Hi, our dealers keep getting asked by refineries and chemical plants for a wheeled robot that patrols in place of a person: reads gauges, finds hot spots, smells gas, and reports by radio. I'd like us to build it. It's a premium product, about 100 a year. The certificate and the uptime matter more than the price, but nothing should be there for show. It has to be flameproof, Ex d IIC T6 Gb, and IP65, outdoors from -20 to 40 °C.

The plants are tight. It must pass a 950 mm gap with its wheels in any position, stay under 1250 mm long and 1200 mm high, turn round in a 1.5 m walkway, and move sideways up to a gauge without shunting. Fully fitted it may weigh 310 kg at most, for the dealers' tail lifts. Customers want to put up to 150 kg of their own on its deck. Top speed is 2 m/s. It climbs 20° ramps empty and 10° ramps laden, and 60 mm kerbs empty. Make it 48 V, to suit the chargers the dealers already sell, with 2.4 kW of drive power and 6 hours of patrol on a charge. If power fails on a ramp, it stays put. If either end touches something, it stops.

It needs a normal and a thermal camera that can look all round as often as they like, and from straight up to straight down, at night and in rain. Dealers' technicians have to change a battery or a worn tyre with hand tools, without opening the main electronics.

**Design reasoning**

**What the brief loads it with**

The nominal mass is 240 kg, but head and instruments may add to it, so I size for 280 kg empty and 430 kg laden. A 20° ramp then asks 280 × 9.81 × sin 20° = 940 N, and 10° laden asks 730 N. For an explosion I assume 0.8 MPa inside, and 1.2 MPa in the pressure test. The test pressure shapes most of the robot.

**1. Four wheels that drive and steer**

Skid steering is simpler, but can't move sideways. Turning on the spot laden, it would drag its tyres with about 0.8 × 4220 N × 0.315 m = 1060 N m. Over a half track of 0.255 m that is 4200 N of thrust, and the motors peak at 2240 N. So each wheel turns 95° either way on its own kingpin. Wheelbase is 630 and track 510 mm, and spinning on the spot takes 51°.

**2. The motor goes into the wheel**

A shaft from the chassis would need a joint that works at 90°, which a constant-velocity joint doesn't. A direct-drive hub motor needs only a cable.
- Four 600 W motors make the 2.4 kW. At 37.5 N m on a 125 mm radius they push 1200 N, against 940 N plus rolling. 153 rpm gives 2 m/s.
- They hold that torque for 10 minutes. A thermistor cuts the current before the hub reaches the 85 °C of T6.
- A spring-applied 50 N m brake sits inboard of each hub. Together they hold 1600 N with the power off.

**3. Steering beside the kingpin, not on it**

The wheel's cable runs down through the hollow kingpin, so the steering motor hangs 200 mm inboard. A 100:1 strain wave set drives a 20-tooth pinion, two idlers and a 36-tooth wheel, 180:1 in all.
- The payload sits 115 mm behind the middle, so a laden rear tyre carries about 1190 N. Scrubbing its 80 mm width takes about 0.8 × 1190 N × 0.08 / 4 = 19 N m. The reducer's 24 N m gives 43 at the kingpin, and I rate the axis at 40.
- At the 80 N m peak the teeth carry 80 / 0.036 = 2200 N, on hardened 42CrMo4, 16 mm wide.
- Two taper roller bearings, back to back, carry the leg.

**4. A short swing arm keeps four wheels down**

The arm is 130 mm long and gives about 23 mm up and 7 mm down against a coil-over damper, which also makes both stops. At about 50 N/mm at each wheel, full payload settles the robot 10 mm at the rear and 5 at the front.

**5. Many small enclosures instead of one**

Housing, battery drum, wiring boxes, motors, lidar and head are each flameproof on their own, parted by potted bushings or glands. A fault stays in one room, and dealers can open one without the next. The gear cases hold nothing electric and stay outside all this, so their joints need only sealant.

**6. A flat housing held together by stays**

The housing has to be low and wide. At 1.2 MPa its 612 x 542 mm opening pushes on the lid with 400 kN. Plain plates would need about 23 mm of aluminium above and 19 mm of steel below just to reach yield, some 95 kg.

Instead, 15 stays tie lid to floor, so that a field is 125 x 150 mm and loads its M10 screw with 22 kN. With ribs on them, the floor and walls can then be 5 mm S355: a 112 mm wide strip of floor sees 1.2 × 112² / (2 × 5²) = 300 MPa against 355. The aluminium lid is drawn as a 4.5 mm skin on ribs, 25 mm deep in all. Its largest field, 117 x 138 mm, sees 0.38 × 1.2 × 117² / 4.5² = 310 MPa against 240, so the skin has to grow to 5.5 mm.

The lid grows more than its steel frame, about 0.26 mm over 646 mm for 35 K. So its flame path is two flat lands, 25 mm together, and the step between them has 0.6 mm of play. The gap doesn't depend on heat.

**7. A round room for the battery**

A drum 254 mm across needs only 2 mm of steel: 1.2 × 125 / 2 = 75 MPa. The 48 V, 50 Ah pack slides out sideways once the left cover is off. Out to its O-ring, each cover takes 53 kN on eight M6 screws, 6.7 kN each before prying. With prying I estimate 14 kN, so they are class 12.9, with a proof load of 19.5 kN.

**8. A head that never winds up**

Pan runs through a slip ring. Tilt needs only ±90°, so its leads take one loose turn round the shaft instead. Two lamps of about 2 kg each, 125 mm above the tilt axis, ask 5 N m when it looks straight up. A 3.5 N m worm motor through 3:1 gives 10.5 and holds without power. The head's shell is 304 stainless, with a wiper on the normal camera.

**9. Touch and stop**

A safety edge spans each bumper. It and the stop button drop the contactor, close the brakes and take the torque off the drives. A timed key override lets the robot creep back off an obstacle at 0.1 m/s, but never passes over the button.

**How it is made at 100 a year**

- Housing, drum and hangers: laser-cut, bent, turned and sawn steel, welded. Joint faces and kingpin bores are finished after welding, because welding moves them.
- Gear cases, carriers, hubs and wiring boxes: turned and milled aluminium. Four hundred a year of the commonest don't call for casting tools, and the shapes stay open until the type test.
- Steering gears: turned, hobbed, induction hardened, with ground bores and seats.
- Cowl, rack and antenna housing: folded sheet. Tyres: antistatic rubber, moulded on their rims.
- Bought: motors, reducers, brakes, bearings, seals, dampers, glands, bushings, battery, drivers, cameras, lidar, gas instruments and antennas.

**Cables**

Each wheel cable is potted at the kingpin's foot. Above that its cores hang loose for 570 mm and take the 95° of twist. Everything that leaves the housing at nose or tail unplugs in a wiring box, and no cable passes the lid.

**Assembly and service**

1. Weld and machine the housing, pressure-test it, mask the joints and paint.
2. Build the gearboxes and screw them underneath. Add legs, hub motors and steering motors.
3. Fit wiring boxes, bumpers, electronics plate and battery.
4. Close covers and lid. Add lidar, cowl, rack, head and antennas.

A tyre comes off with its rim by eight screws, and the hub stays sealed. The battery needs one drum cover. The main electronics are the slow job: rack, head, cowl and lid all come off.

**Check against the brief**

- Length 1112 mm: met. Width 726 over the lifting lugs, and up to 823 with the wheels sideways and their drop arms pointing outward: met. Height 1187 with the lamps tilting past the top: met.
- Turning circle 1317 mm over the rear bumper's corners, and sideways travel: met.
- Mass: 240 kg nominal. My sum with everything fitted is nearer 278, still under 310. Added edges, sensors and brake button, steel covers (about 7 kg more), a thicker lid skin and stronger bumpers come on top and have 32 kg left. They will take more than 2, so the sums for 280 kg have to be done again for 310. To be weighed.
- Payload 150 kg: the four pillars under the deck carry it, if its base spans them. As to room, missed with the head fitted. On a base 130 mm shorter the cameras, tilted down, would sweep to about 90 mm above the deck, and only a flat, dense load would fit. This base leaves 90 + 130 = 220 mm, and at 1187 mm overall there is still room for the springs' 7 mm of droop. But the sounder hangs 50 mm above the deck's rear and has to move. Even then the deck between the head's foot and the rack, 216 x 584 mm, holds only 28 litres under the cameras, so 150 kg has to weigh at least 5.4 kg a litre.
- Stability: with the tall head the centre of mass lies about 0.42 m up, by a rough sum. In an empty stop, the worse case, the brakes' 1600 N tip with 670 N m. Against that stand 280 × 9.81 × cos 20° × 0.315 = 810 lengthways on the steep ramp, but only 700 across on the level. So the controller holds sideways travel to 0.3 m/s, where a stop can lift the centre of mass by 0.3² / (2 × 9.81) = 5 mm, and tipping on the level takes 70. The motors' peak thrust would tip with 940, whether it drives or brakes. A bend tips it at 9.81 × 0.255 / 0.42 = 6 m/s², which at 2 m/s is a radius of 0.67 m. So on its motors it speeds up, slows down and takes bends at 1 m/s² at most. Sideways on ramps is still to be worked out, and all of it tested.
- Speed, ramps, 48 V and 2.4 kW: met by calculation, the steep ramp for 10 minutes. At 310 kg that ramp asks 310 × 9.81 × sin 20° = 1040 N and about 110 for rolling, against 1200: to be tested at that mass. Whether the dealers' chargers suit lithium iron phosphate cells has to be asked.
- 60 mm kerb empty: the peak torque is barely enough, and only if the tyres grip well. To be tested.
- Six hours: 2400 Wh allows 400 W on average. Rolling at 1 m/s takes about 100 W and the open brakes another 100, and computer, router, lidar, cameras and lamps about 80. The 120 W left have to feed the battery's heater, about 70 W at -20 °C, and the added sensors as well. To be tested.
- Holding on a ramp without power: met, 1600 N against 940, or 1040 at 310 kg.
- Stop on touch: provided between 167 and 192 mm above the floor, where the edges are, and to be tested there. Missed elsewhere: a pipe above the bumper can meet a wiring box unfelt. More edges have to cover each end, from as low as kerbs and ramps allow up to the lidar's glass and the antenna housing's top; they add weight, and what touches above them stays unfelt. It doesn't stop at once either: laden, from 2 m/s, the brakes need 430 × 2² / (2 × 1600) = 0.54 m, so the lidar has to slow it before it touches. In reverse, where the head blocks the lidar's view, it has to go slowly. With people about, flameproof safety-rated distance sensors have to do the slowing, whichever way it travels; their reach has to cover a laden stop downhill. The bumpers aren't made for a crash: 430 kg at 2 m/s is 860 J. If an edge failed, the motors' peak thrust at a bar's end would bend the bar: 2240 N × 253 mm / 1040 mm³ = 545 MPa, against S355's 355. Bars and hangers have to be sized for that thrust before release.
- Ex d and IP65: to be type-tested. At -20 °C the aluminium drum covers shrink 0.11 mm more than their rings. Their gap then opens from 0.15 to 0.26 mm, and the port covers' to 0.18, past the 0.15 for IIC, so all four have to be steel like their rings. The light strips sit outside the enclosures and need a certified type.
- -20 to 40 °C: to be tested. The battery must not be charged below freezing. Its protection board enforces that, and a 150 W heater in the pack brings it to 10 °C whenever the charger or the robot is on. The drives stay off below 5 °C, because braking downhill charges it too. From -20 °C that takes 22 kg × 1 kJ × 25 K = 550 kJ, or about 80 minutes with what leaks away, best spent on the charger.
- Cameras all round, straight up and down: met in movement. To the rear, instruments and antennas hide part of the view. The tall head base lifts the middle of the lenses to 1001 mm, just above the antennas' 990; looking down to the rear, part stays hidden. Unless the buyer is content to turn the robot, rack and antennas have to move. Night and rain: to be tested. The thermal window has no wiper, and needs one if drops blind it.
- Battery and tyre changes: met. Cost: not costed. Uptime: not shown; the lives of bearings, gears and brakes have to be worked out.
- Nothing for show: missed. The shoulder panels, the rings cut in the brake covers and the groove round the lidar's base do no work, and have to go.

The brakes have no hand release, so a dead robot is lifted by its lugs. That could leave someone pinned, so a flameproof button with its own battery has to open all four brakes while held. On a ramp the robot has to be secured first, or up to 1040 N sets it rolling.

A trade-off I accept: some gear case lids will have to be matched to their cases. Still open: with only 47 mm under the motor carriers, a 60 mm kerb has to be taken square on, and the buyer has to say if that will do.

**To do next**

The model that follows has no added edges, distance sensors or brake button yet, and its sounder still hangs over the deck; these points and the changes listed below hold up its release.

1. Find sensors, edges and light strips certified for IIC, and place them and the brake button.
2. Ask the buyer if 220 mm under the cameras, with room for 28 litres, is enough, and find the sounder another place.
3. Draw the thicker lid skin, the steel covers and the stronger bumpers, and leave out what is only for show.

design.py (build123d, millimetres) builds the pieces and their assembly, and ends with product, the parts list, where each made piece names the folder of its shop programs. Its other words: bodies: what moves as one, the first standing still; joins: how the copies of a body hold; joints: a tree, each at 0 in the pose drawn; stops: copies that meet at the end of a range; loops: pins that close a linkage; couples: gears, screws, belts and cables; rolls: how it runs on the floor; springs: their two ends; cables: drawn only; order: each copy with the way it comes from, and how far; show: about six seconds of the product at work; along: threaded on before the wire is fixed; carries: the load of its use; yearly: how many are made in a year; spec: the ratings, loads, sizes and flows of such a product; drives: what moves each axis; tools: tool points with their payload; tolerances: datums, sizes and fits that matter, by piece. Part 1 of 7:

FILE: design.py
"""Flameproof inspection robot with four driven, steered and sprung wheels and a pan-tilt camera head. The nose points to -x."""
import math

from build123d import *


UP, DOWN, LEFT, RIGHT, FRONT, REAR = (0, 0, 1), (0, 0, -1), (0, -1, 0), (0, 1, 0), (-1, 0, 0), (1, 0, 0)
PITCH = {3: 0.5, 4: 0.7, 5: 0.8, 6: 1, 8: 1.25, 10: 1.5, 12: 1.75}  # ISO coarse threads
CLEAR = {3: 3.4, 4: 4.5, 5: 5.5, 6: 6.6, 8: 9, 10: 11}  # ISO 273 clearance holes
SINK = {3: 6.5, 4: 8, 5: 10, 6: 11, 8: 14}  # counterbores for ISO 4762 heads
ENTRY_PITCH = 1.5  # cable entries M16, M20 and M25 to IEC 60423
CAP_PITCH, CAP_THREAD = 2, 16  # threaded caps, five full turns engaged between land and chamfer
LEAD = 0.5  # lead-in chamfers
GROMMET_HOLE = 36
SPIGOT_PLAY, SLIP_PLAY, CAP_PLAY, WELD_PLAY, NIP = 0.1, 0.04, 0.06, 0.2, 0.02
FLAME_PATH, SHAFT_GAP, BUSHING_THREAD = 25, 0.2, 36  # IEC 60079-1, group IIC: a joint's length without its chamfers, and the play round a shaft on ball bearings
SHORT_RUN_OUT = 1.5  # pitches, for a bottoming tap: a flameproof wall keeps 3 under the drill's point
SHORT_FLAME_PATH = 12.5  # the same for a room of under 2 litres
WELD_STOCK = 1  # left on seats and joint faces until they are welded in
END_FLOAT = 0.2  # behind the second bearing of a shaft, so that no cover preloads it
CORD, CORD_GROOVE_W, CORD_GROOVE_D = 3, 4, 4.8  # O-ring cord, its groove's width, and how much smaller than the bore the groove is
FACE_GROOVE_D, CAP_LAND = 2.3, CORD_GROOVE_W  # depth of a cord's groove in a face, and the plain bore in which a threaded cap's O-ring seals
THIN_CORD, THIN_GROOVE_W, THIN_GROOVE_D = 1.8, 2.4, 2.9  # the same for small O-rings

WHEELBASE, TRACK, TYRE_D, TYRE_W = 630, 510, 250, 80
AXLE_Z = TYRE_D / 2
NOTCHES, STEER_LOCK = 18, 95

# Main housing: a flameproof enclosure of S355 plate, sized for an explosion of 0.8 MPa inside and for its test at 1.2. Fifteen stays tie lid and floor together,
# ribs part floor and side walls into fields of about 110, and the joint faces are milled after welding
HALF_L, HALF_W, CORNER, WALL, WALL_R = 352, 317, 27, 5, 8
FLOOR_Z, STEP_Z, RIM_Z, STEP_X = 351, 394, 516, 243
PLATE_T, PLATE_X, TONGUE_X, TONGUE_Y = 8, 364, 415, 125
FRAME_T, FRAME_W, FRAME_R, LID_T, LID_SKIN = 15, 24, 30, 10, 4.5
# The lid's joint is a stepped one to IEC 60079-1, 5.2.9: two flat lands, 25 together, close it, and the step between them has room for the aluminium to grow
REBATE = (2 * (HALF_L - WALL - FRAME_W), 2 * (HALF_W - WALL - FRAME_W))
LID_LAND, LEDGE_W, LEDGE_T, LID_PLAY, LID_LEAD_IN = 10, 17, 4, 0.6, 1
OPENING, OPENING_R, LID_STEP = tuple(size - 2 * LEDGE_W for size in REBATE), FRAME_R - LEDGE_W, FRAME_T - LEDGE_T
WALL_TOP, FRAME_Z = RIM_Z - 0.5, RIM_Z - FRAME_T  # the lid bears on the milled frame alone
STAY_X, STAY_Y, STAY_D, STAY_HEAD, STAY_L = 125, 150, 16, 30, FRAME_Z - FLOOR_Z - WALL
FLOOR_STAYS = [(i * STAY_X, k * STAY_Y) for i in (-1, 0, 1) for k in (-1, 0, 1)]  # the outer rows stand over the saddle's sides, the middle one in the floor's rib
STEP_STAY_X, STEP_STAY_L = 246, FRAME_Z - STEP_Z  # shorter ones stand on the steps of the floor
STEP_STAYS = [(i * STEP_STAY_X, k * STAY_Y) for i in (-1, 1) for k in (-1, 0, 1)]
STAYS = FLOOR_STAYS + STEP_STAYS
FLOOR_RIB_L, RIB_W, WALL_RIB_XS = 602, 24, (-205, -105, 105, 205)
LID_Z = RIM_Z + LID_T
LID_SCREW_IN, LID_SCREW_PITCH, LID_SINK = 10.5, 73, 1  # from the lid's edge
LID_SCREWS = [(s * (HALF_L - LID_SCREW_IN), LID_SCREW_PITCH * (k - 3.5)) for s in (-1, 1) for k in range(8)] + [(LID_SCREW_PITCH * (k - 4), s * (HALF_W - LID_SCREW_IN)) for s in (-1, 1) for k in range(9)]
JACK_HOLES = [(i * 3.5 * LID_SCREW_PITCH, k * (HALF_W - LID_SCREW_IN)) for i in (-1, 1) for k in (-1, 1)]  # four of the lid's screws push it off in these
LID_RIB_X, LID_RIB_Y, LID_MIDDLE_RIB, LID_RIB_END = 4, 7, 5, 30  # half the width of the ribs over the stays, and how far from the ledge they come down to them
LID_FIELDS_X = ((LID_RIB_X, STAY_X - LID_RIB_X), (STAY_X + LID_RIB_X, STEP_STAY_X - LID_RIB_X), (STEP_STAY_X + LID_RIB_X, OPENING[0] / 2))
LID_FIELDS_Y = ((LID_MIDDLE_RIB, STAY_Y - LID_RIB_Y), (STAY_Y + LID_RIB_Y, OPENING[1] / 2))
LID_POCKETS = [(i * x0, i * x1, k * y0, k * y1) for x0, x1 in LID_FIELDS_X for y0, y1 in LID_FIELDS_Y for i in (-1, 1) for k in (-1, 1)]
CORD_OUT = LID_LAND + CORD_GROOVE_W / 2  # the cord lies beyond the flame path, inside the screws
LID_CORD = (REBATE[0] + 2 * CORD_OUT, REBATE[1] + 2 * CORD_OUT, FRAME_R + CORD_OUT)  # length, width and corner radius
PAYLOAD_X, PAYLOAD_L = 115, 150  # the free deck between head and rack
PAYLOAD_PILLARS = [(PAYLOAD_X + i * PAYLOAD_L / 2, k * STAY_Y) for i in (-1, 1) for k in (-1, 1)]  # under the deck, on the lid's ribs
CONDUIT_X, CONDUIT_D, CONDUIT_CLIP_X, CONDUIT_CLIP_H = -95, 26, 24, 15  # the head's conduit ends in a clamp on the lid
CONDUIT_SCREW = (CONDUIT_X + CONDUIT_CLIP_X, -STAY_Y)
PORT_Z, PORT_D, PORT_BORE, PORT_PCD, PORT_PROUD, PORT_T, PORT_SEAL, PORT_SPIGOT = 429, 134, 96, 116, 4, 7, 100, FLAME_PATH + 2
PRY_W, PRY_DEPTH, PRY_IN = 10, 2, 6  # notches behind a cover's lower rim
CASE_BOSS_W, CASE_BOSS_H, LEAD_BOSS_D, BUSHING_BOSS_D, BOSS_L = 14, 15, 14, 48, 12  # welded bosses
GUARD_Z, GUARD_H, GUARD_T, GUARD_Y, LIGHT_H, LIGHT_T, LIGHT_Y, LIGHT_LEAD_X = 435, 78, 3, 203, 6, 1.5, 247, 258
SILL_X, SILL_L, SILL_W, LUG_X, LUG_W, LUG_Y = 142.5, 195, 25, 190, 100, 363

# Battery drum
DRUM_Z, DRUM_D, DRUM_T, DRUM_Y = 215, 254, 2, 278
DRUM_COVER_D, DRUM_BORE, DRUM_PCD, DRUM_FLANGE, DRUM_COVER_T, DRUM_SPIGOT = 262, 230, 250, 17, 8, FLAME_PATH + 3
DRUM_SKIN, DRUM_RIB_AT, DRUM_RIB_T = 5, 40, 7  # four ribs behind each cover keep it from dishing and prying on its screws
DRUM_WASHER_T = 1.6  # keeps the screws' heads from sinking into the aluminium
SADDLE_X, SADDLE_T = 124, 3
SADDLE_Z = DRUM_Z + math.sqrt((DRUM_D / 2) ** 2 - SADDLE_X ** 2)
NECK_D, NECK_Y, NECK_L, NECK_THREAD, NECK_BUSHING_H = 33, -75, 26, 25, 16  # a potted bushing in the neck parts the drum from the housing
NECK_Z = DRUM_Z + DRUM_D / 2 - DRUM_T - 2
BATTERY_W, BATTERY_H, BATTERY_Y, BATTERY_FRAME_T, BATTERY_PLUG_Z, BATTERY_LEAD_Z = 170, 150, 240, 5, 54, 100
BATTERY_SCREWS = [(x, y) for x in (-96, 96) for y in (-28, 28)]
RAIL_W, RAIL_T, BATTERY_PLAY, BATTERY_LEAD_IN, PAD_GAP, PAD_XS = 20, 2, 0.7, 5, 2, (-50, 50)
RAIL_X, RAIL_Y = BATTERY_W / 2 + BATTERY_PLAY + RAIL_T, -BATTERY_H / 2 - RAIL_T  # the rails' outer corners

# Cowl
DECK_Z, DECK_FRONT, DECK_REAR, DECK_Y, SKIRT_Z, KNEE_Z, COWL_T, COWL_R = 600, -232, 327, 292, 554, 550, 2, 3
PANEL_T, PANEL_Z, NOTCH_X, NOTCH_Y, SLOT_X, SLOT_Y, SLOT_W = 1.5, 533, -315, 87, -295, -262, 32
NOSE_HOLE_X, NOSE_HOLE_Y, NOSE_HOLE_D = -337, 208, 12

# Wiring boxes and lidar
BOX_X, BOX_Y, BOX_Z, BOX_WALL, BOX_LID_T = -482, 81, 428, 12, 15
BOX_TOP = RIM_Z + BOX_LID_T
BOX_SCREWS = [(y, z) for y in (-56, 56) for z in (446, 486)]
BOX_LID_SCREWS = [(x, y) for x in (-475, -362) for y in (-74, 74)]
BOX_SEAT, BOX_SEAT_X, BOX_SPIGOT, BOX_LAND = (98, 138, 18), -421, 20.5, 6  # the lid's spigot and the flat land round it are the flame path
BOX_CORD_OUT = BOX_LAND + CORD_GROOVE_W / 2
BOX_CORD = (BOX_SEAT[0] + 2 * BOX_CORD_OUT, BOX_SEAT[1] + 2 * BOX_CORD_OUT, BOX_SEAT[2] + BOX_CORD_OUT)
WALL_CORD, WALL_CORD_Z = (151, 65, 9.5), 465  # round the window and the screws
WINDOW_Z, WINDOW_SPIGOT_D, WINDOW_L = 468, 44, FLAME_PATH + 1  # a spigot on the wall is the flame path in the box's window
BUSHING_IN, BUSHING_OUT = 38, WINDOW_L + 2  # a potted bushing in it parts each box from the housing
WELL_D, WELL_L, WELL_THREAD_L = 21, 20, 12.5  # plugged wells close over the box screws' heads
ENTRY_X, SPARE_X, ENTRY_Z, ENTRY_L, ENTRY_SEAT = -448, -392, 472, 35, 32
DROPS, DROP_L, DROP_SEAT = [(-438, -52), (-438, 52), (-458, 0)], 43, 22
LIDAR_X, LIDAR_FOOT, LIDAR_FOOT_T, LIDAR_BASE_H, LIDAR_GLASS_D, LIDAR_POST_L, LIDAR_SEAT = -404, 152, 14, 33, 118, 80, 6
LIDAR_SCREWS, LIDAR_NOTCH, LIDAR_POST_PCD, LIDAR_CABLE = [(-68, 0), (0, -68), (0, 68)], 9.5, 128, (0, 36)
LIDAR_FOOT_CHAMFER, LIDAR_BASE_D, LIDAR_SEAM, LIDAR_SEAM_D = 1.5, LIDAR_FOOT - 4, (19, 20.5), LIDAR_FOOT - 5
LIDAR_POST_FLATS, LIDAR_STUD_L, STUD_RELIEF_D, STUD_RELIEF_L = 6, 8, 3.1, 1.5
LIDAR_FLOOR_Z = 17  # the base's floor closes the lidar's chamber
LIDAR_CAP_D, LIDAR_CAP_H, LIDAR_FINS, FIN_PITCH, FIN_SLOT, FIN_DEPTH = 141, 24, 9, 9, 4, 5

# Bumpers
TUBE, TUBE_T, HANGER_X, HANGER_Y, BUMPER_Z, TIE_Z = 25, 1.5, -395.5, 55.5, 179.5, 209.5
FRONT_ARM, REAR_ARM, BUMPER_L, EDGE_D = 77, 113, 643, 28
HANGER_SCREWS = [(x, y) for x in (-402, -378) for y in (-105, 105)]
EDGE_SCREWS = (-150, 0, 150)

# Steering, about the kingpin: x along the robot, y inboard
CASE_W, CASE_END, CASE_Z, CASE_TOP, CASE_FLOOR, CASE_LID_T = 92, -52, 329, 378, 356, 8
MODULE, GEAR_TEETH, PINION_TEETH, GEAR_Z, GEAR_W = 2, 36, 20, 358, 16
IDLERS = [MODULE * GEAR_TEETH, 2 * MODULE * GEAR_TEETH]
MOTOR_Y = IDLERS[1] + MODULE * (GEAR_TEETH + PINION_TEETH) / 2
GEAR_BORE, IDLER_BORE, PINION_SEATS = 30.03, 22 - NIP, (30, 15)
IDLER_PIN_D, IDLER_WEB = 16, 5
IDLER_PIN_SEAT, PILOT_PLAY = IDLER_PIN_D - 0.03, 0.03
CASE_SCREWS, CASE_SINK = [(x, y) for x in (-30, 30) for y in (36, 108)], 9.3  # they pass the axle plate into blind bosses
CASE_POCKETS = [(0, 108, 16, 44), *[(s * 26, y, 28, length) for s in (-1, 1) for y, length in ((72, 52), (137, 38))]]
CASE_POCKET_DEPTH, CASE_LID_POCKET_DEPTH = 22, 5
STOP_R, STOP_PIN_D, STOP_GROOVE_W, STOP_GROOVE_D, STEER_STOP = 34.5, 6, 8, 6, STEER_LOCK + 3  # a pin in the kingpin's flange runs in a groove under the case
STOP_ARC = STEER_STOP - math.degrees((STOP_GROOVE_W - STOP_PIN_D) / 2 / STOP_R)
REDUCER_PLAY = 0.015  # at the two pilots that centre the strain wave set
CASE_LID_SCREWS = [(-30, -47), (30, -47), (-41, 178), (41, 178)]
SOCKET_Y, SOCKET_Z, GAUGE_Y = 70, 358, 100
CONE_Z, CONE_W, CONE_D, KINGPIN_D, SEAL_D, SEAL_W = (337, 380), 17, 55, 30, 40, 7
KINGPIN_BORE, KINGPIN_PCD, KINGPIN_FLANGE, KINGPIN_FLATS, KINGPIN_THREAD, KINGPIN_FOOT = 14.5, 62, 80, 64, (398.5, 406.5), 314
# The kingpin's neck runs in a steel boss of the housing: this flame path leaves bearings, gears and gear case outside the enclosure
KINGPIN_NECK, KINGPIN_PATH_Z, KINGPIN_BOSS_D, CASE_PILOT, CASE_PILOT_L, AXLE_STOCK = 25, 408, 72, 62, 4.5, 2
ANGLE_RING_Z, ANGLE_RING_H = KINGPIN_PATH_Z + FLAME_PATH + 1, 10
KINGPIN_BUSHING_Z, KINGPIN_BUSHING_L = KINGPIN_FOOT + 3, 25  # the wheel's cable is potted at the kingpin's foot
KINGPIN_TOP = ANGLE_RING_Z + ANGLE_RING_H
READER_SCREWS, READER_H, READER_TURN, READER_POST_D = [(46, -12), (46, 12)], 24, 12, 10
READER_Z = KINGPIN_TOP - READER_H
PIN_Z, PINION_Z, PINION_BEARING_Z, FLEX_PCD = 343, 340, 347, 19
ADAPTER_Z, ADAPTER_T, ADAPTER_PCD, SPLINE_Z, SPLINE_D, SPLINE_W, SPLINE_PCD, REDUCER_RATIO = 315, 7, 71, 318.6, 60, 6.5, 54, 100
CAN_D, CAN_Z, CAN_FLANGE, CAN_BORE, CAN_PCD, CAN_COVER_T, CAN_CORNER = 88, 227, 9, 72, 80, 5, 116
CAN_BOSS_D, CAN_BOSS_L = 26, 12  # carries the gland
CAN_SCREWS = [(x, y) for x in (-36, 36) for y in (-36, 36)]
STATOR_Z, STATOR_D, STATOR_H, ROTOR_BEARING_Z, END_PLATE_Z, END_PLATE_T, LEAD_R, ENCODER_PCD = 262, 70, 18, 286, 245, 10, 22, 36
ROTOR_D, ROTOR_PATH_Z = 12, ROTOR_BEARING_Z + 8.5  # each motor's can is a flameproof enclosure of its own, with a flame path round the shaft

# Suspension, in the same frame, with x toward the robot's middle
BRACKET_Z, BRACKET_T, ARM_Y, ARM_T, DROP_W, EYE_W = 294, 24, 70, 24, 46, 12
BRACKET_TOP = BRACKET_Z + BRACKET_T
PIVOT, LOWER_EYE, UPPER_EYE = (130, 135), (-90, 149), (-41, BRACKET_Z + BRACKET_T / 2)
DROP_SCREWS = [(x, ARM_Y + y) for x in (49, 73) for y in (-13, 13)]
FORK_W, FORK_TOP, BUSH_D, SLEEVE_D, PIVOT_R = 25, 185, 23, 20, 19  # the sleeve is tight in the swing arm, and turns in a bush in each cheek of the fork
BUSH_FLANGE, SLEEVE_L, SLEEVE_SEAT, PIVOT_WASHER_T = 1.5, DROP_W + 3.2, SLEEVE_D - 0.07, 3
EYE_SLOT, EYE_BORE, EYE_SLEEVE_D = EYE_W + 0.4, 14, 12
CLIP_X, CLIP_Y, CLIP_DROP, CLIP_TURN = 15, 44, 7, 15  # the clamp aims the wheel's cable toward the swing arm's pivot
ARM_PCD, ARM_SCREW_ANGLES = 143, (-15, 20, 45, 135, 160, 195)
DAMPER_L = math.dist(LOWER_EYE, UPPER_EYE)
DAMPER_LEAN = math.degrees(math.atan2(UPPER_EYE[0] - LOWER_EYE[0], UPPER_EYE[1] - LOWER_EYE[1]))
BUMP_ANGLE, DROOP_ANGLE = 10, 3.2  # 23 mm up and 7 mm down at the wheel
SPRING_D, SPRING_WIRE, SPRING_COILS, SPRING_SEAT, SPRING_L, SPRING_FREE = 43, 5, 6.5, 48, 92, 110  # FDSiCr wire with ground ends, shot-peened and preset

# Wheel, about the tyre's middle: z along the axle
RIM_D, RIM_W, RIM_PCD, RIM_WEB = 188, 68, 166, (22, 28)
SHELL_D, SHELL_BORE, SHELL_IN, SHELL_OUT, SHELL_FLANGE, CAP_PCD, CAP_T = 154, 136, -34, 35, 178, 145, 6
CAP_SPIGOT, WHEEL_SEAL, HOT_NIP, DUCT_D = 7.5, (85, 100, 6), 0.05, 9  # the bearings stay tight in the caps up to 70 C, and their C4 play takes the nip when cold
HUB_CAP_D, HUB_CAP_Z, STACK_Z, STACK_L, STACK_D, SLOTS, POLES = 136, 69, -21, 48, 122, 24, 28
INNER_BEARING_Z, OUTER_BEARING_Z, WHEEL_BEARING_W, JOURNAL_END, DUCT_R = -43, 39, 13, -24, 20
SPINDLE_PCD, SPINDLE_SEAT, SPINDLE_SPIGOT, SPINDLE_PATH_D = 44, 56, 7.5, 60  # the screws stand in blind holes inside the spigot, so that spigot and flange are an unbroken flame path
CARRIER_D, NECK, CARRIER_Z, CARRIER_STEP, CHAMBER_Z, CARRIER_END, CHAMBER_D, CARRIER_GLAND_Z = 156, 124, -64, -82, -84, -112, 128, -94
ELBOW_H, ELBOW_L, ELBOW_LEAN = 12, 28, 22  # the cable comes down into an elbow on the side toward the pivot, where the carrier moves least
BRAKE_D, BRAKE_L, BRAKE_PCD, BRAKE_SHAFT_D, DRIVER_W = 100, 28, 88, 15, 16
BRAKE_KEY_Z, BRAKE_KEY_L, CABLE_WAY_L, CABLE_WAY_D = CHAMBER_Z - 12, 20, 34, 12
BRAKE_COVER_Z, COVER_RINGS, COVER_LAND, COVER_SCREW_TURN = -126, (96, 106, 116), 7, 30

# Pan-tilt head
HEAD_X, COLUMN_D, COLUMN_T, FOOT_D, FOOT_T, FOOT_PCD, FOOT_BOSS_D = -105, 159, 3, 222, 6, 204, 32
BASE_BORE, COLLAR_D, COLLAR_Z, COLLAR_JOINT, COLLAR_TOP, COLLAR_PCD, BASE_ENTRY_Z = 151, 192, 823, 832, 839, 178, 650  # tall enough for 220 between deck and cameras
FLANGE_NECK_Z, DECK_SPIGOT = 815, 14  # the flange's weld lies under its neck; the deck's spigot and face are the flame path
COLUMN_Z, COLUMN_FLOOR, COLUMN_FLOOR_T, COLUMN_SEAT, COLUMN_TOP, COLUMN_THREAD, CAP_D, CAP_H = 840, 867, 8, 154, 1143, 155, 169, 30
SPANNER_D, SPANNER_DEPTH, CAP_SPANNER, CAMERA_SPANNER, LAMP_SPANNER = 4, 3, 154, 104, 80  # two blind holes in each threaded cap, for a pin spanner
HEAD_MODULE, HEAD_TEETH, HEAD_PINION_TEETH, HEAD_SHAFT_D, HEAD_SHAFT_BORE, HEAD_BEARING_SEAT = 1.25, 54, 18, 35, 24, 55 - NIP
HEAD_GEAR_BORE, HEAD_PINION_BORE = HEAD_SHAFT_D + 0.03, 8.03
HEAD_CENTRES = HEAD_MODULE * (HEAD_TEETH + HEAD_PINION_TEETH) / 2
WORM_SCREWS, WORM_PLATE_T, HEAD_GEAR_Z, HEAD_SET_Z = [(x, y) for x in (-35, 13) for y in (-15, 15)], 4, 11, 12.5
PAN_PLATE_Z, PAN_MOTOR_TURN, PAN_POST_PCD, PAN_POST_L, PAN_BEARING_Z, SLIP_PCD = 772, 37, 124, 50, (803, 840), 35
TILT_Z, TILT_PLATE_Y, TILT_PLATE_T, TILT_BOSS_D, TILT_BEARING_Y, TILT_SET_Y, TILT_END_D = 1001, 16, 6, 64, 74, 106, 31
TILT_MOTOR_TURN, TILT_BRACKET_W, TILT_STOP_DROP, TILT_PIN_R = 210, 92, 4.4, 26  # a pin in the shaft meets the bracket's top at 93 degrees each way
TILT_FRAME = Location(Plane((0, TILT_PLATE_Y, TILT_Z), x_dir=DOWN, z_dir=RIGHT))
AXIS_RING, AXIS_READER_SCREWS, AXIS_READER_H, READER_TURNS = (46, 60, 2), [(43, -7), (43, 7)], 8, (180, -60)  # an absolute encoder on each axis' own gear
TILT_SCREWS, HEAD_DRIVER_Y, CABLE_SLOT_L, CABLE_SLOT_W = [(-19, 39), (19, 39)], -34, 44, 12
CAMERA_Y, CAMERA_D, CAMERA_BORE, CAMERA_FRONT, CAMERA_REAR, CAMERA_THREAD, BEZEL_T, LENS_D, CAMERA_PCD, HUB_D = 180, 118, 112, 115, -137, 114, 8, 84, 99, 52
HOOD_TOP, HOOD_LOW, HOOD_T, HOOD_NOSE, HOOD_CHIN, HOOD_REAR, HOOD_SCREW = (42, 68), (72, 14), 1, 167, 136, -135, -110
LAMP_Z, LAMP_D, LAMP_BORE, LAMP_FRONT, LAMP_REAR, LAMP_THREAD, LAMP_POST_D, LAMP_BEZEL_T, LAMP_WINDOWS = 125, 88, 82, 67, -42, 84, 28, 10, (66, 52)
LAMP_GLASS_D = 74  # its cemented joint, rim and face together, is 10 long or more
POD_Z, POD_D, POD_L, POD_PCD, WIPER_PARK, WIPER_SWEEP, WIPER_L, BLADE_L = -73, 50, 98, 15, 36, 90, 96, 62
POD_THREAD, POD_THREAD_L, POD_MOUTH, POD_BORE, POD_FLOOR, POD_LEAD_D, WIPER_BUSH_L, WIPER_PLATE_T = 25, 14, 26, 20.5, 4, 7, 36, 3  # the pod is blind, and a threaded bush closes its front
WIPER_SHAFT_D, WIPER_SHAFT_PLAY, WIPER_SEAL_Z, WIPER_PATH_Z, WIPER_END_D, COUPLING_Z, WIPER_SET_Z = 8, 0.08, -2, -28.5, 6, -32, 12  # the bush is the shaft's bearing and its flame path
WIPER_MOTOR_Z = -WIPER_BUSH_L - WIPER_PLATE_T
WIPER_HUB_Z, WIPER_ARM_Y, WIPER_ARM_Z, LEAF_T, LEAF_W, LEAF_FREE = 36, 28, (7, 15), 0.5, 10, 4  # the leaf is bent 4 degrees further than it sits, and presses the blade on with about 1 N
LEAF_HUB_SCREWS, LEAF_ARM_SCREWS = [(0, -4), (0, 3)], [(0, 34), (0, 42)]

# Instrument rack and antennas
RACK_X, RACK_FRONT, RACK_T, RACK_Y, RACK_FOOT_Y, RACK_TOP, ROOF_X, ROOF_Y, ROOF_Z, GUSSET_Y = 316, 222, 3, 175, 143, 821, 240, 58, 938, 38
RACK_FACE = RACK_X - RACK_T
RACK_SCREWS = [(x, s * (GUSSET_Y + 16)) for x in (STEP_STAY_X, 285) for s in (-1, 1)]  # beside the gussets
DETECTOR, SOUNDER, PROBE, BEACON_Y, INSTRUMENT_PITCH = (0, 862), (112, 728), (-92, 785), -105, 44
AERIAL_X, AERIAL_YS, AERIAL_TOP, STOP_AT = 404, (-152, -115, 115, 152), 990, (412, -68)
REAR_BOX, REAR_BOX_Y, REAR_BOX_T, REAR_FLOOR_T, REAR_BOX_SCREWS, REAR_BOX_SCREW_Z = [(385, BOX_TOP), (385, 592), (440, 592), (461, BOX_TOP + 0.7)], 268, 2, 4, (399, 445), 546
INLET_AT = (412, -224)
INLET_SCREWS = [(INLET_AT[0] + dx, INLET_AT[1]) for dx in (-10, 24)]

# Electronics: length, width and height of each unit, and where its copies stand on the plate
TRAY_Z, TRAY_T, TRAY_BOSSES = 365, 4, [(x, y) for x in (-212, 212) for y in (-135, 135)]
TRAY_TOP, TRAY_SIZE, TRAY_LEDGE, EAR, EAR_T = TRAY_Z + TRAY_T, (456, 538), 15, 7, 4  # the larger units stand on a ledge round a window
UNITS = {"Servo driver": ((130, 96, 46), [(x, y) for y in (-215, 215) for x in (-140, 140)]),
         "Computer": ((150, 110, 56), [(-128, 75)]),
         "Converter 24 V": ((100, 70, 34), [(-150, -98)]),
         "Converter 12 V": ((100, 54, 30), [(0, 241)]),  # behind the right port cover
         "Fuse block": ((70, 30, 34), [(-165, -38)]),
         "Router": ((100, 64, 26), [(130, 99)]),
         "Safety relay": ((96, 45, 84), [(130, 42)]),
         "Contactor": ((44, 56, 70), [(-48, -104)]),
         "Main fuse": ((56, 32, 34), [(0, -250)]),  # behind the left one
         "Distribution block": ((84, 36, 40), [(0, -195)]),
         "Isolator": ((64, 56, 70), [(-60, -42)]),
         "Gyroscope": ((40, 40, 22), [(14, 75)])}
HEAD_DRIVER = (64, 26, 62)
BOARD_AT, BOARD_L, BOARD_W, BOARD_T, BOARD_POST_L = (128, -75), 150, 100, 1.6, 10
BOARD_PLUGS = [(-54, -40), (54, 40), (-54, 40), (-18, 40), (18, 40), (-18, -40), (54, -40), (18, -40), (60, -8), (60, 8)]
BOARD_HOLES = [(x * (BOARD_L / 2 - 5), y * (BOARD_W / 2 - 5)) for x in (-1, 1) for y in (-1, 1)]


# ---------------------------------------------------------------- sketches, places and holes


def at(x, y, z, way=UP):
    """A place whose z axis points along way; lying places keep their y axis upward."""
    return Location(Plane((x, y, z), x_dir=(1, 0, 0) if way[2] else (-way[1], way[0], 0), z_dir=way))


def spun(angle, x=0, y=0, z=0):
    return Location((x, y, z), (0, 0, angle))


def polar(r, angle):
    return r * math.cos(math.radians(angle)), r * math.sin(math.radians(angle))


def tangent(start, centre, r, side):
    """Where a line from start touches a circle; side 1 passes it anticlockwise."""
    spoke = Vector(*start) - Vector(*centre)
    touch = Vector(*centre) + spoke.normalized().rotate(Axis.Z, side * math.degrees(math.acos(r / spoke.length))) * r
    return touch.X, touch.Y


def spots(points, z, way=UP):
    return [at(x, y, z, way) for x, y in points]


def ring(d, count, z, start=0, way=UP):
    """Places spread evenly on a circle."""
    return spots([polar(d / 2, start + k * 360 / count) for k in range(count)], z, way)


def on(frames, *places):
    """Each place in each frame."""
    return [frame * place for frame in frames for place in places]


def outline(*corners, plane=Plane.XY):
    """A sketch through corners (x, y) or (x, y, fillet radius)."""
    points, runs = [Vector(c[0], c[1]) for c in corners], []
    for k, (corner, p) in enumerate(zip(corners, points)):
        a, b = (points[k - 1] - p).normalized(), (points[(k + 1) % len(points)] - p).normalized()
        r, half = corner[2] if len(corner) > 2 else 0, math.radians(a.get_angle(b)) / 2
        runs.append([p + a * r / math.tan(half), p + (a + b).normalized() * (r / math.sin(half) - r), p + b * r / math.tan(half)] if r else [p])
    edges = [Edge.make_three_point_arc(*run) for run in runs if len(run) > 1]
    edges += [Edge.make_line(a[-1], b[0]) for a, b in zip(runs, runs[1:] + runs[:1]) if (a[-1] - b[0]).length > 1e-6]
    face = Face(Wire.combine(edges)[0])
    return plane * (face if face.normal_at().Z > 0 else -face)


def section(*corners):
    """Half the section of a round piece, through corners (diameter, z) or (diameter, z, chamfer)."""
    points, path = [Vector(c[0] / 2, c[1]) for c in corners], []
    for k, (corner, p) in enumerate(zip(corners, points)):
        sides = (points[k - 1], points[(k + 1) % len(points)])
        path += [p + (q - p).normalized() * corner[2] for q in sides] if len(corner) > 2 else [p]
    return outline(*[(p.X, p.Y) for p in path], plane=Plane.XZ)


def tube_section(bore, d, z0, z1):
    return section((bore, z0), (d, z0), (d, z1), (bore, z1))


def strip(points, t, r, plane=Plane.XY):
    """The section of bent sheet: its metal lies t thick on the right of the path, with inside radius r."""
    path = [Vector(*p) for p in points]
    ways = [(b - a).normalized() for a, b in zip(path, path[1:])]
    near, far = [], []
    for p, a, b in zip(path, [ways[0], *ways], [*ways, ways[-1]]):
        q = p + Vector(a.Y + b.Y, -a.X - b.X) * t / (1 + a.dot(b))
        turn = a.cross(b).Z
        radii = (0, 0) if abs(turn) < 1e-9 else (r + t, r) if turn < 0 else (r, r + t)
        near.append((p.X, p.Y, radii[0]))
        far.append((q.X, q.Y, radii[1]))
    return outline(*near, *far[::-1], plane=plane)


def both_sides(*corners):
    """Corners on the -y side, and their mirror images."""
    return [*corners, *[(c[0], -c[1], *c[2:]) for c in corners[::-1]]]


def chamfered_plan(inset, r):
    """The housing's plan, inset from its outside."""
    x, y, cut = HALF_L - inset, HALF_W - inset, CORNER - inset * (2 - math.sqrt(2))
    return outline(*both_sides((-x, cut - y, r), (cut - x, -y, r), (x - cut, -y, r), (x, cut - y, r)))


def teeth(module, count, z, backlash=0.1):
    """An involute spur gear of 20 degrees, with a tooth on +x."""
    pitch, angle = module * count / 2, math.radians(20)
    base, root, tip = pitch * math.cos(angle), pitch - 1.25 * module, pitch + module

    def half(r):
        roll = math.acos(min(base / r, 1))
        return math.degrees((math.pi * module / 2 - backlash) / (2 * pitch) + math.tan(angle) - angle - math.tan(roll) + roll)

    start, edges = max(base, root), []
    for k in range(count):
        mid, step = k * 360 / count, 360 / count
        for side in (-1, 1):
            edges.append(Edge.make_three_point_arc(*[(*polar(r, mid + side * half(r)), z) for r in (start, pitch, tip)]))
            if root < start:
                edges.append(Edge.make_line(*[(*polar(r, mid + side * half(r)), z) for r in (root, start)]))
        edges.append(Edge.make_three_point_arc(*[(*polar(tip, mid + s * half(tip)), z) for s in (-1, 0, 1)]))
        edges.append(Edge.make_three_point_arc(*[(*polar(root, a), z) for a in (mid + half(root), mid + step / 2, mid + step - half(root))]))
    return Face(Wire.combine(edges, tol=1e-5)[0])


class Cut(BasePartObject):
    """A round cut at the current locations, through corners (diameter, depth) from its mouth down."""

    def __init__(self, *steps):
        cutter = Solid.revolve(section((0, -steps[0][1]), *[(d, -depth) for d, depth in steps], (0, -steps[-1][1])), 360, Axis.Z)
        super().__init__(cutter, mode=Mode.SUBTRACT)


class Bore(Cut):
    def __init__(self, d, depth, lead=0):
        super().__init__(*([(d + 2 * lead, 0), (d, lead)] if lead else [(d, 0)]), (d, depth))


class Tapped(Cut):
    """A blind thread, drilled run_out pitches deeper."""

    def __init__(self, size, depth, run_out=3):
        core = size - PITCH[size]
        super().__init__((size, 0), (size, depth), (core, depth), (core, depth + run_out * PITCH[size]))


class Counterbored(Cut):
    def __init__(self, size, sink, depth):
        super().__init__((SINK[size], 0), (SINK[size], sink), (CLEAR[size], sink), (CLEAR[size], depth))


class Countersunk(Cut):
    """For ISO 10642 heads."""

    def __init__(self, size, depth):
        super().__init__((2.24 * size, 0), (CLEAR[size], (2.24 * size - CLEAR[size]) / 2), (CLEAR[size], depth))


class Block(BasePartObject):
    """A box between two corners."""

    def __init__(self, x0, x1, y0, y1, z0, z1, mode=Mode.ADD):
        box = Solid.make_box(abs(x1 - x0), abs(y1 - y0), abs(z1 - z0), Plane((min(x0, x1), min(y0, y1), min(z0, z1))))
        super().__init__(box, mode=mode)


class Round(BasePartObject):
    """A cylinder between two heights."""

    def __init__(self, d, z0, z1, mode=Mode.ADD):
        super().__init__(Solid.make_cylinder(d / 2, abs(z1 - z0), Plane((0, 0, min(z0, z1)))), mode=mode)


class FaceGroove(BasePartObject):
    """For a cord seal, cut at the current locations."""

    def __init__(self, length, width, r):
        outer, inner = (outline(*both_sides(*[(s * (length / 2 + k), -width / 2 - k, r + k) for s in (-1, 1)])) for k in (CORD_GROOVE_W / 2, -CORD_GROOVE_W / 2))
        super().__init__(Solid.extrude(Face(outer.outer_wire(), [inner.outer_wire()]), (0, 0, -FACE_GROOVE_D)), mode=Mode.SUBTRACT)


def cord_groove(bore, z, way=1):
    """Corners of an O-ring groove in a spigot, starting at z."""
    spigot, floor, end = bore - SPIGOT_PLAY, bore - CORD_GROOVE_D, z + way * CORD_GROOVE_W
    return (spigot, z), (floor, z), (floor, end), (spigot, end)


def threaded_spigot(d, bore):
    """Corners of a cap's threaded spigot below z = 0, with the relief groove that holds its O-ring."""
    floor = d + 0.2 - CORD_GROOVE_D
    return (bore, -CAP_THREAD), (d, -CAP_THREAD, 1.5), (d, -CAP_LAND), (floor, -CAP_LAND), (floor, 0)


def threaded_mouth(d, bore, z, way):
    """Corners of the mouth at z that takes such a cap, from outside in; way: the side that it opens to."""
    land, end = z - way * CAP_LAND, z - way * (CAP_THREAD + 2)
    return (d + 0.2, z, LEAD), (d + 0.2, land), (d, land), (d, end), (bore, end)


# ---------------------------------------------------------------- main housing and battery drum


def case_screw_points():
    """Under the front axle plate."""
    return [(x - WHEELBASE / 2, s * (TRACK / 2 - y)) for s in (-1, 1) for x, y in CASE_SCREWS]


def make_wall_half():
    """The front one. The seams lie at the ports, clear of the wiring boxes' seats."""
    with BuildPart() as wall:
        extrude(strip(both_sides((0, -HALF_W), (CORNER - HALF_L, -HALF_W), (-HALF_L, CORNER - HALF_W)), WALL, WALL_R, Plane.XY.offset(FLOOR_Z)), WALL_TOP - FLOOR_Z)
        Block(-STEP_X, -HALF_L - 1, -HALF_W - 1, HALF_W + 1, FLOOR_Z, STEP_Z, Mode.SUBTRACT)
        for x, z, d in ((0, PORT_Z, PORT_D), (-LIGHT_LEAD_X, GUARD_Z, LEAD_BOSS_D)):
            with Locations(*[at(x, s * HALF_W, z, (0, s, 0)) for s in (-1, 1)]):
                Bore(d + WELD_PLAY, WALL)
        with BuildSketch(Plane.YZ):
            with Locations((0, WINDOW_Z)):
                Circle((BUSHING_BOSS_D + WELD_PLAY) / 2)
            with Locations(*BOX_SCREWS):
                Circle(CLEAR[8] / 2)
            with Locations(*{(y, STEP_Z) for x, y in case_screw_points()}):
                Rectangle(CASE_BOSS_W + WELD_PLAY, 2 * CASE_BOSS_H + WELD_PLAY)
        extrude(amount=-HALF_L, mode=Mode.SUBTRACT)
    return wall.part


def make_wall_rib():
    with BuildPart() as rib:
        Block(0, RIB_W, 0, STAY_L, -WALL / 2, WALL / 2)
    return rib.part


def make_case_boss():
    """Closes a gear case screw's hole, and takes its tip; the outer ones are let into the wall"""
    with BuildPart() as boss:
        Block(-CASE_BOSS_W / 2, CASE_BOSS_W / 2, -CASE_BOSS_W / 2, CASE_BOSS_W / 2, 0, CASE_BOSS_H)
        with Locations(at(0, 0, 0, DOWN)):
            Tapped(8, 6.5, SHORT_RUN_OUT)
    return boss.part


def wall_boss(thread, d, length=BOSS_L):
    """Threaded right through, for a bushing or a gland"""
    with BuildPart() as boss:
        revolve(section((thread, 0), (d, 0), (d, length, LEAD), (thread, length)), Axis.Z)
    return boss.part


def make_lead_boss():
    return wall_boss(8, LEAD_BOSS_D)


def make_bushing_boss(stock=0):
    """Its spigot stands out of the wall into the wiring box"""
    spigot, bore = WINDOW_SPIGOT_D + 2 * stock, BUSHING_THREAD + 1
    with BuildPart() as boss:
        revolve(section((bore, -WINDOW_L), (spigot, -WINDOW_L), (spigot, 0), (BUSHING_BOSS_D, 0), (BUSHING_BOSS_D, BOSS_L, LEAD), (BUSHING_THREAD, BOSS_L), (BUSHING_THREAD, 0), (bore, 0)), Axis.Z)
    return boss.part


def make_screw_well():
    """Welded on the wall round a box screw's head, and shut by a stopping plug"""
    core, end = 16 - ENTRY_PITCH, WELL_L - WELL_THREAD_L
    with BuildPart() as well:
        revolve(section((core, 0), (WELL_D, 0), (WELL_D, WELL_L, LEAD), (16, WELL_L), (16, end), (core, end)), Axis.Z)  # M16 x 1.5
    return well.part


def make_floor_pan():
    with BuildPart() as pan:
        extrude(strip([(STEP_X, STEP_Z), (STEP_X, FLOOR_Z), (-STEP_X, FLOOR_Z), (-STEP_X, STEP_Z)], WALL, WALL_R, Plane.XZ), HALF_W - WALL, both=True)
        with Locations((0, NECK_Y, FLOOR_Z + WALL)):
            Bore(NECK_D + WELD_PLAY, WALL)
    return pan.part


def make_floor_rib():
    with BuildPart() as rib:
        with BuildSketch():
            Rectangle(RIB_W, FLOOR_RIB_L)
            for y, d in ((-STAY_Y, STAY_D), (0, STAY_D), (STAY_Y, STAY_D), (NECK_Y, NECK_D)):
                with Locations((0, y)):
                    Circle((d + RIB_W) / 2)
                    Circle((d + WELD_PLAY) / 2, mode=Mode.SUBTRACT)
        extrude(amount=PLATE_T)
    return rib.part


def stay_bar(length, stock):
    """Its head leaves a flame path of 9.5 round the screw's hole in the lid"""
    with BuildPart() as stay:
        revolve(section((0, 0), (STAY_D, 0), (STAY_D, length - 20), (STAY_HEAD, length - 4), (STAY_HEAD, length + stock), (0, length + stock)), Axis.Z)
        if not stock:
            with Locations((0, 0, length)):
                Tapped(10, 16)
    return stay.part


def make_stay(stock=0):
    return stay_bar(STAY_L, stock)


def make_step_stay(stock=0):
    return stay_bar(STEP_STAY_L, stock)


def make_axle_plate(stock=0):
    """Its underside, on which the gear cases sit, is faced after welding."""
    kingpins = [spun(0, -WHEELBASE / 2, -TRACK / 2), spun(180, -WHEELBASE / 2, TRACK / 2)]
    with BuildPart() as plate:
        corners = both_sides((-TONGUE_X, -TONGUE_Y, 14), (-PLATE_X, -TONGUE_Y, 10), (-PLATE_X, -HALF_W, 22), (-STEP_X, -HALF_W))
        extrude(outline(*corners, plane=Plane.XY.offset(STEP_Z)), -PLATE_T - stock)
        with Locations(*on(kingpins, at(0, 0, STEP_Z))):
            Bore(KINGPIN_BOSS_D + WELD_PLAY, PLATE_T + stock)
        if not stock:
            with Locations(*on(kingpins, *spots(CASE_SCREWS, STEP_Z)), *spots(HANGER_SCREWS, STEP_Z)):
                Bore(8, PLATE_T)  # M8
    return plate.part


def make_kingpin_boss(stock=0):
    """A bell over the upper bearing and its nut. After welding it is faced with the axle plate, and the gear case's seat and the flame path are bored in line"""
    foot, seat_top, cup_top, roof, top = STEP_Z - PLATE_T, STEP_Z - PLATE_T + CASE_PILOT_L + 0.5, STEP_Z - 0.5, KINGPIN_PATH_Z - LEAD, KINGPIN_PATH_Z + FLAME_PATH
    seat, path, face = CASE_PILOT - 2 * stock, KINGPIN_NECK + SHAFT_GAP - 2 * stock, foot - AXLE_STOCK * bool(stock)
    bevel = foot - face + 2  # for the lower seam, which is faced flush
    with BuildPart() as boss:
        revolve(section((seat, face, LEAD), (KINGPIN_BOSS_D, face, bevel), (KINGPIN_BOSS_D, STEP_Z), (62, STEP_Z), (62, STEP_Z + 4), (58, STEP_Z + 6), (58, roof + 5, 1), (33, roof + 5), (33, top, LEAD),
                        (path, top), (path, roof, LEAD), (50, roof), (50, cup_top), (CONE_D + 1, cup_top), (CONE_D + 1, seat_top), (seat, seat_top)), Axis.Z)
    return boss.part


def make_reader_post():
    """Welded on the axle plate, so that no screw passes through it"""
    with BuildPart() as post:
        Round(READER_POST_D, 0, READER_Z - STEP_Z)
        with Locations((0, 0, READER_Z - STEP_Z)):
            Tapped(4, 8)
    return post.part


def make_top_frame(stock=0):
    """The flange that the lid is screwed to. Its top, its rebate and the ledge are the flame path"""
    with BuildPart() as frame:
        extrude(Pos(0, 0, stock) * chamfered_plan(WALL, WALL_R + 4), -FRAME_T - stock)
        with BuildSketch():
            RectangleRounded(OPENING[0] - 2 * stock, OPENING[1] - 2 * stock, OPENING_R - stock)
        extrude(amount=FRAME_T, both=True, mode=Mode.SUBTRACT)
        if not stock:
            with BuildSketch():
                RectangleRounded(*REBATE, FRAME_R)
            extrude(amount=-LID_STEP, mode=Mode.SUBTRACT)
            with Locations(*LID_SCREWS):
                Tapped(6, 8.5, SHORT_RUN_OUT)
    return frame.part


def pillar_points():
    return [(HEAD_X + p.position.X, p.position.Y) for p in ring(FOOT_PCD, 4, 0, 45)] + RACK_SCREWS

def make_lid():
    """Its rim lies on the frame, its step on the frame's ledge, and its ribs on the stays."""
    deep = LID_T + FRAME_T
    with BuildPart() as lid:
        extrude(chamfered_plan(0, WALL_R + WALL), -LID_T)
        with BuildSketch(Plane.XY.offset(-LID_T)):
            RectangleRounded(REBATE[0] - LID_PLAY, REBATE[1] - LID_PLAY, FRAME_R - LID_PLAY / 2)
        extrude(amount=-LID_STEP)
        chamfer(lid.faces().sort_by(Axis.Z)[0].edges(), LID_LEAD_IN)
        with BuildSketch(Plane.XY.offset(-LID_T - LID_STEP)):
            Rectangle(OPENING[0] - 2 * LID_RIB_END, OPENING[1] - 2 * LID_RIB_END)
        extrude(amount=-LEDGE_T)
        with BuildSketch(Plane.XY.offset(-deep)) as pockets:  # between the ribs, with a boss under each pillar
            for x0, x1, y0, y1 in LID_POCKETS:
                with Locations(((x0 + x1) / 2, (y0 + y1) / 2)):
                    RectangleRounded(abs(x1 - x0), abs(y1 - y0), 24)
            with Locations(*pillar_points()):
                Circle(7, mode=Mode.SUBTRACT)
            fillet([v for v in pockets.vertices() if math.isclose(abs(v.X - STEP_STAY_X), LID_RIB_X, abs_tol=0.01) and abs(abs(v.Y) - RACK_SCREWS[1][1]) < 7], 8)
        extrude(amount=deep - LID_SKIN, mode=Mode.SUBTRACT)
        with Locations(at(0, 0, -LID_T, DOWN)):
            FaceGroove(*LID_CORD)
        with Locations(*LID_SCREWS):
            Counterbored(6, LID_SINK, LID_T)
        with Locations(*JACK_HOLES):
            Bore(6, LID_T)  # M6
        with Locations(*STAYS):
            Bore(CLEAR[10], deep)
        with Locations(*pillar_points(), *PAYLOAD_PILLARS, CONDUIT_SCREW):
            Tapped(6, 10.5)
    return lid.part


def seal_groove(bore, z):
    """The section of an O-ring's groove in a face that looks up."""
    return tube_section(bore, bore + 2 * CORD_GROOVE_W, z - FACE_GROOVE_D, z)


def pry_notches(d, angles):
    return [spun(a) * at(d / 2 - PRY_IN + PRY_W / 2, 0, 0) for a in angles]


PORT_NOTCHES, DRUM_NOTCHES = pry_notches(PORT_D - 4, (240, 300)), pry_notches(DRUM_COVER_D, (247.5, 292.5))


def make_port_ring(stock=0):
    bore, face, end = PORT_BORE - 2 * stock, PORT_PROUD + stock, PORT_PROUD - FLAME_PATH - 1
    with BuildPart() as port:
        revolve(section((bore, end), (PORT_BORE + 8, end, LEAD), (PORT_BORE + 8, -12), (PORT_D, -12, LEAD), (PORT_D, face), (bore, face, LEAD)), Axis.Z)
        if not stock:
            revolve(seal_groove(PORT_SEAL, face), Axis.Z, mode=Mode.SUBTRACT)
            with Locations(*ring(PORT_PCD, 6, face, 90)):
                Tapped(5, 10.5, SHORT_RUN_OUT)
    return port.part


def make_port_cover():
    d, spigot = PORT_D - 4, PORT_BORE - SPIGOT_PLAY
    with BuildPart() as cover:
        revolve(section((0, 0), (88, 0), (88, -PORT_SPIGOT), (spigot, -PORT_SPIGOT, 1), (spigot, 0), (d, 0), (d, PORT_T, LEAD), (0, PORT_T)), Axis.Z)
        with Locations(*ring(PORT_PCD, 6, PORT_T, 90)):
            Countersunk(5, PORT_T)
        with BuildSketch():
            with Locations(*PORT_NOTCHES):
                with Locations((PRY_W / 2, 0)):
                    SlotCenterToCenter(PRY_W, PRY_W)
        extrude(amount=PRY_DEPTH, mode=Mode.SUBTRACT)
    return cover.part


def make_drum():
    with BuildPart() as drum:
        revolve(tube_section(DRUM_D - 2 * DRUM_T, DRUM_D, -DRUM_Y, DRUM_Y), Axis.Z)
        with Locations(at(0, DRUM_D / 2, -NECK_Y, RIGHT)):
            Bore(NECK_D, 2 * DRUM_T)
    return drum.part


def make_drum_ring(stock=0):
    """The O-ring lies in a rebate at its mouth, and is squeezed only by the cover's face."""
    spigot, bore, face, end = DRUM_D - 2 * DRUM_T - 2 * WELD_PLAY, DRUM_BORE - 2 * stock, DRUM_FLANGE + stock, DRUM_FLANGE - DRUM_SPIGOT - 1.5
    rebate, floor = bore + 2 * CORD_GROOVE_W, face - FACE_GROOVE_D
    with BuildPart() as flange:
        revolve(section((bore, end, 1.5 + stock), (DRUM_BORE + 6, end, LEAD), (DRUM_BORE + 6, -3), (spigot, -3, 1), (spigot, 0), (DRUM_COVER_D, 0), (DRUM_COVER_D, face), (rebate, face), (rebate, floor), (bore, floor, 0.3)), Axis.Z)
        if not stock:
            with Locations(*ring(DRUM_PCD, 8, face)):
                Tapped(6, 10, SHORT_RUN_OUT)
    return flange.part


def make_drum_cover():
    """Flat outside, and ribbed to the depth of its spigot inside, for the test pressure."""
    spigot = DRUM_BORE - SPIGOT_PLAY
    with BuildPart() as cover:
        revolve(section((0, -DRUM_SPIGOT), (spigot, -DRUM_SPIGOT, 0.4), (spigot, 0), (DRUM_COVER_D, 0, LEAD), (DRUM_COVER_D, DRUM_COVER_T, LEAD), (0, DRUM_COVER_T)), Axis.Z)
        with BuildSketch(Plane.XY.offset(-DRUM_SPIGOT)) as pockets:
            Circle(DRUM_BORE / 2 - 4)
            with PolarLocations(DRUM_RIB_AT, 4):
                Rectangle(DRUM_RIB_T, DRUM_BORE, mode=Mode.SUBTRACT)
            fillet([v for v in pockets.vertices() if abs(v.Y) > DRUM_RIB_T], 8)
        extrude(amount=DRUM_SPIGOT + DRUM_COVER_T - DRUM_SKIN, mode=Mode.SUBTRACT)
        with Locations(*ring(DRUM_PCD, 8, DRUM_COVER_T)):
            Bore(CLEAR[6], DRUM_COVER_T)
        with BuildSketch():
            with Locations(*DRUM_NOTCHES):
                with Locations((PRY_W / 2, 0)):
                    SlotCenterToCenter(PRY_W, PRY_W)
        extrude(amount=PRY_DEPTH, mode=Mode.SUBTRACT)
    return cover.part


def make_saddle_side():
    with BuildPart() as side:
        Block(SADDLE_T - DRUM_Y, DRUM_Y - SADDLE_T, SADDLE_Z, FLOOR_Z, 0, SADDLE_T)
        with BuildSketch():
            with Locations((-245, 292), (245, 292)):
                SlotOverall(64, 16, rotation=90)
        extrude(amount=SADDLE_T, mode=Mode.SUBTRACT)
    return side.part


def make_saddle_end():
    with BuildPart() as end:
        Block(-SADDLE_X - SADDLE_T, SADDLE_X + SADDLE_T, SADDLE_Z, FLOOR_Z, 0, SADDLE_T)
        with Locations((0, DRUM_Z, SADDLE_T)):
            Bore(DRUM_D, SADDLE_T)
    return end.part


def make_battery_frame():
    """Two of them and the rails are welded to a cradle, which carries the battery in the drum"""
    top = BATTERY_H / 2 + PAD_GAP
    with BuildPart() as frame:
        with BuildSketch():
            Circle(DRUM_D / 2 - DRUM_T - WELD_PLAY)
            add(outline((-RAIL_X, RAIL_Y), (RAIL_X, RAIL_Y), (RAIL_X, top, 8), (-RAIL_X, top, 8)), mode=Mode.SUBTRACT)
            with Locations((0, BATTERY_LEAD_Z)):
                Circle(GROMMET_HOLE / 2, mode=Mode.SUBTRACT)
            with Locations((0, -BATTERY_LEAD_Z)):
                SlotOverall(92, 26, mode=Mode.SUBTRACT)
        extrude(amount=-BATTERY_FRAME_T)
        with Locations(*BATTERY_SCREWS):
            Bore(6, BATTERY_FRAME_T)  # M6
    return frame.part


def make_battery_rail():
    with BuildPart() as rail:
        extrude(outline((0, 0), (RAIL_W, 0), (RAIL_W, RAIL_T), (RAIL_T, RAIL_T), (RAIL_T, RAIL_W), (0, RAIL_W)), BATTERY_Y, both=True)
    return rail.part


def make_neck():
    """Joins drum and housing, and takes the battery's bushing."""
    return wall_boss(NECK_THREAD, NECK_D, NECK_L)


def make_sill():
    with BuildPart() as sill:
        Box(SILL_L, SILL_W, PLATE_T)
    return sill.part


def make_lifting_lug():
    reach = LUG_Y - HALF_W
    with BuildPart() as lug:
        extrude(outline((-LUG_W / 2, SILL_W), (-LUG_W / 2, -reach, 26), (LUG_W / 2, -reach, 26), (LUG_W / 2, SILL_W)), -PLATE_T)
        with BuildSketch():
            with Locations((0, -20)):
                SlotOverall(56, 22)
        extrude(amount=-PLATE_T, mode=Mode.SUBTRACT)
    return lug.part


def make_tray_boss():
    """Welded on the floor"""
    with BuildPart() as boss:
        revolve(section((6, 0), (18, 0), (18, TRAY_Z - FLOOR_Z - WALL, LEAD), (6, TRAY_Z - FLOOR_Z - WALL)), Axis.Z)  # M6
    return boss.part
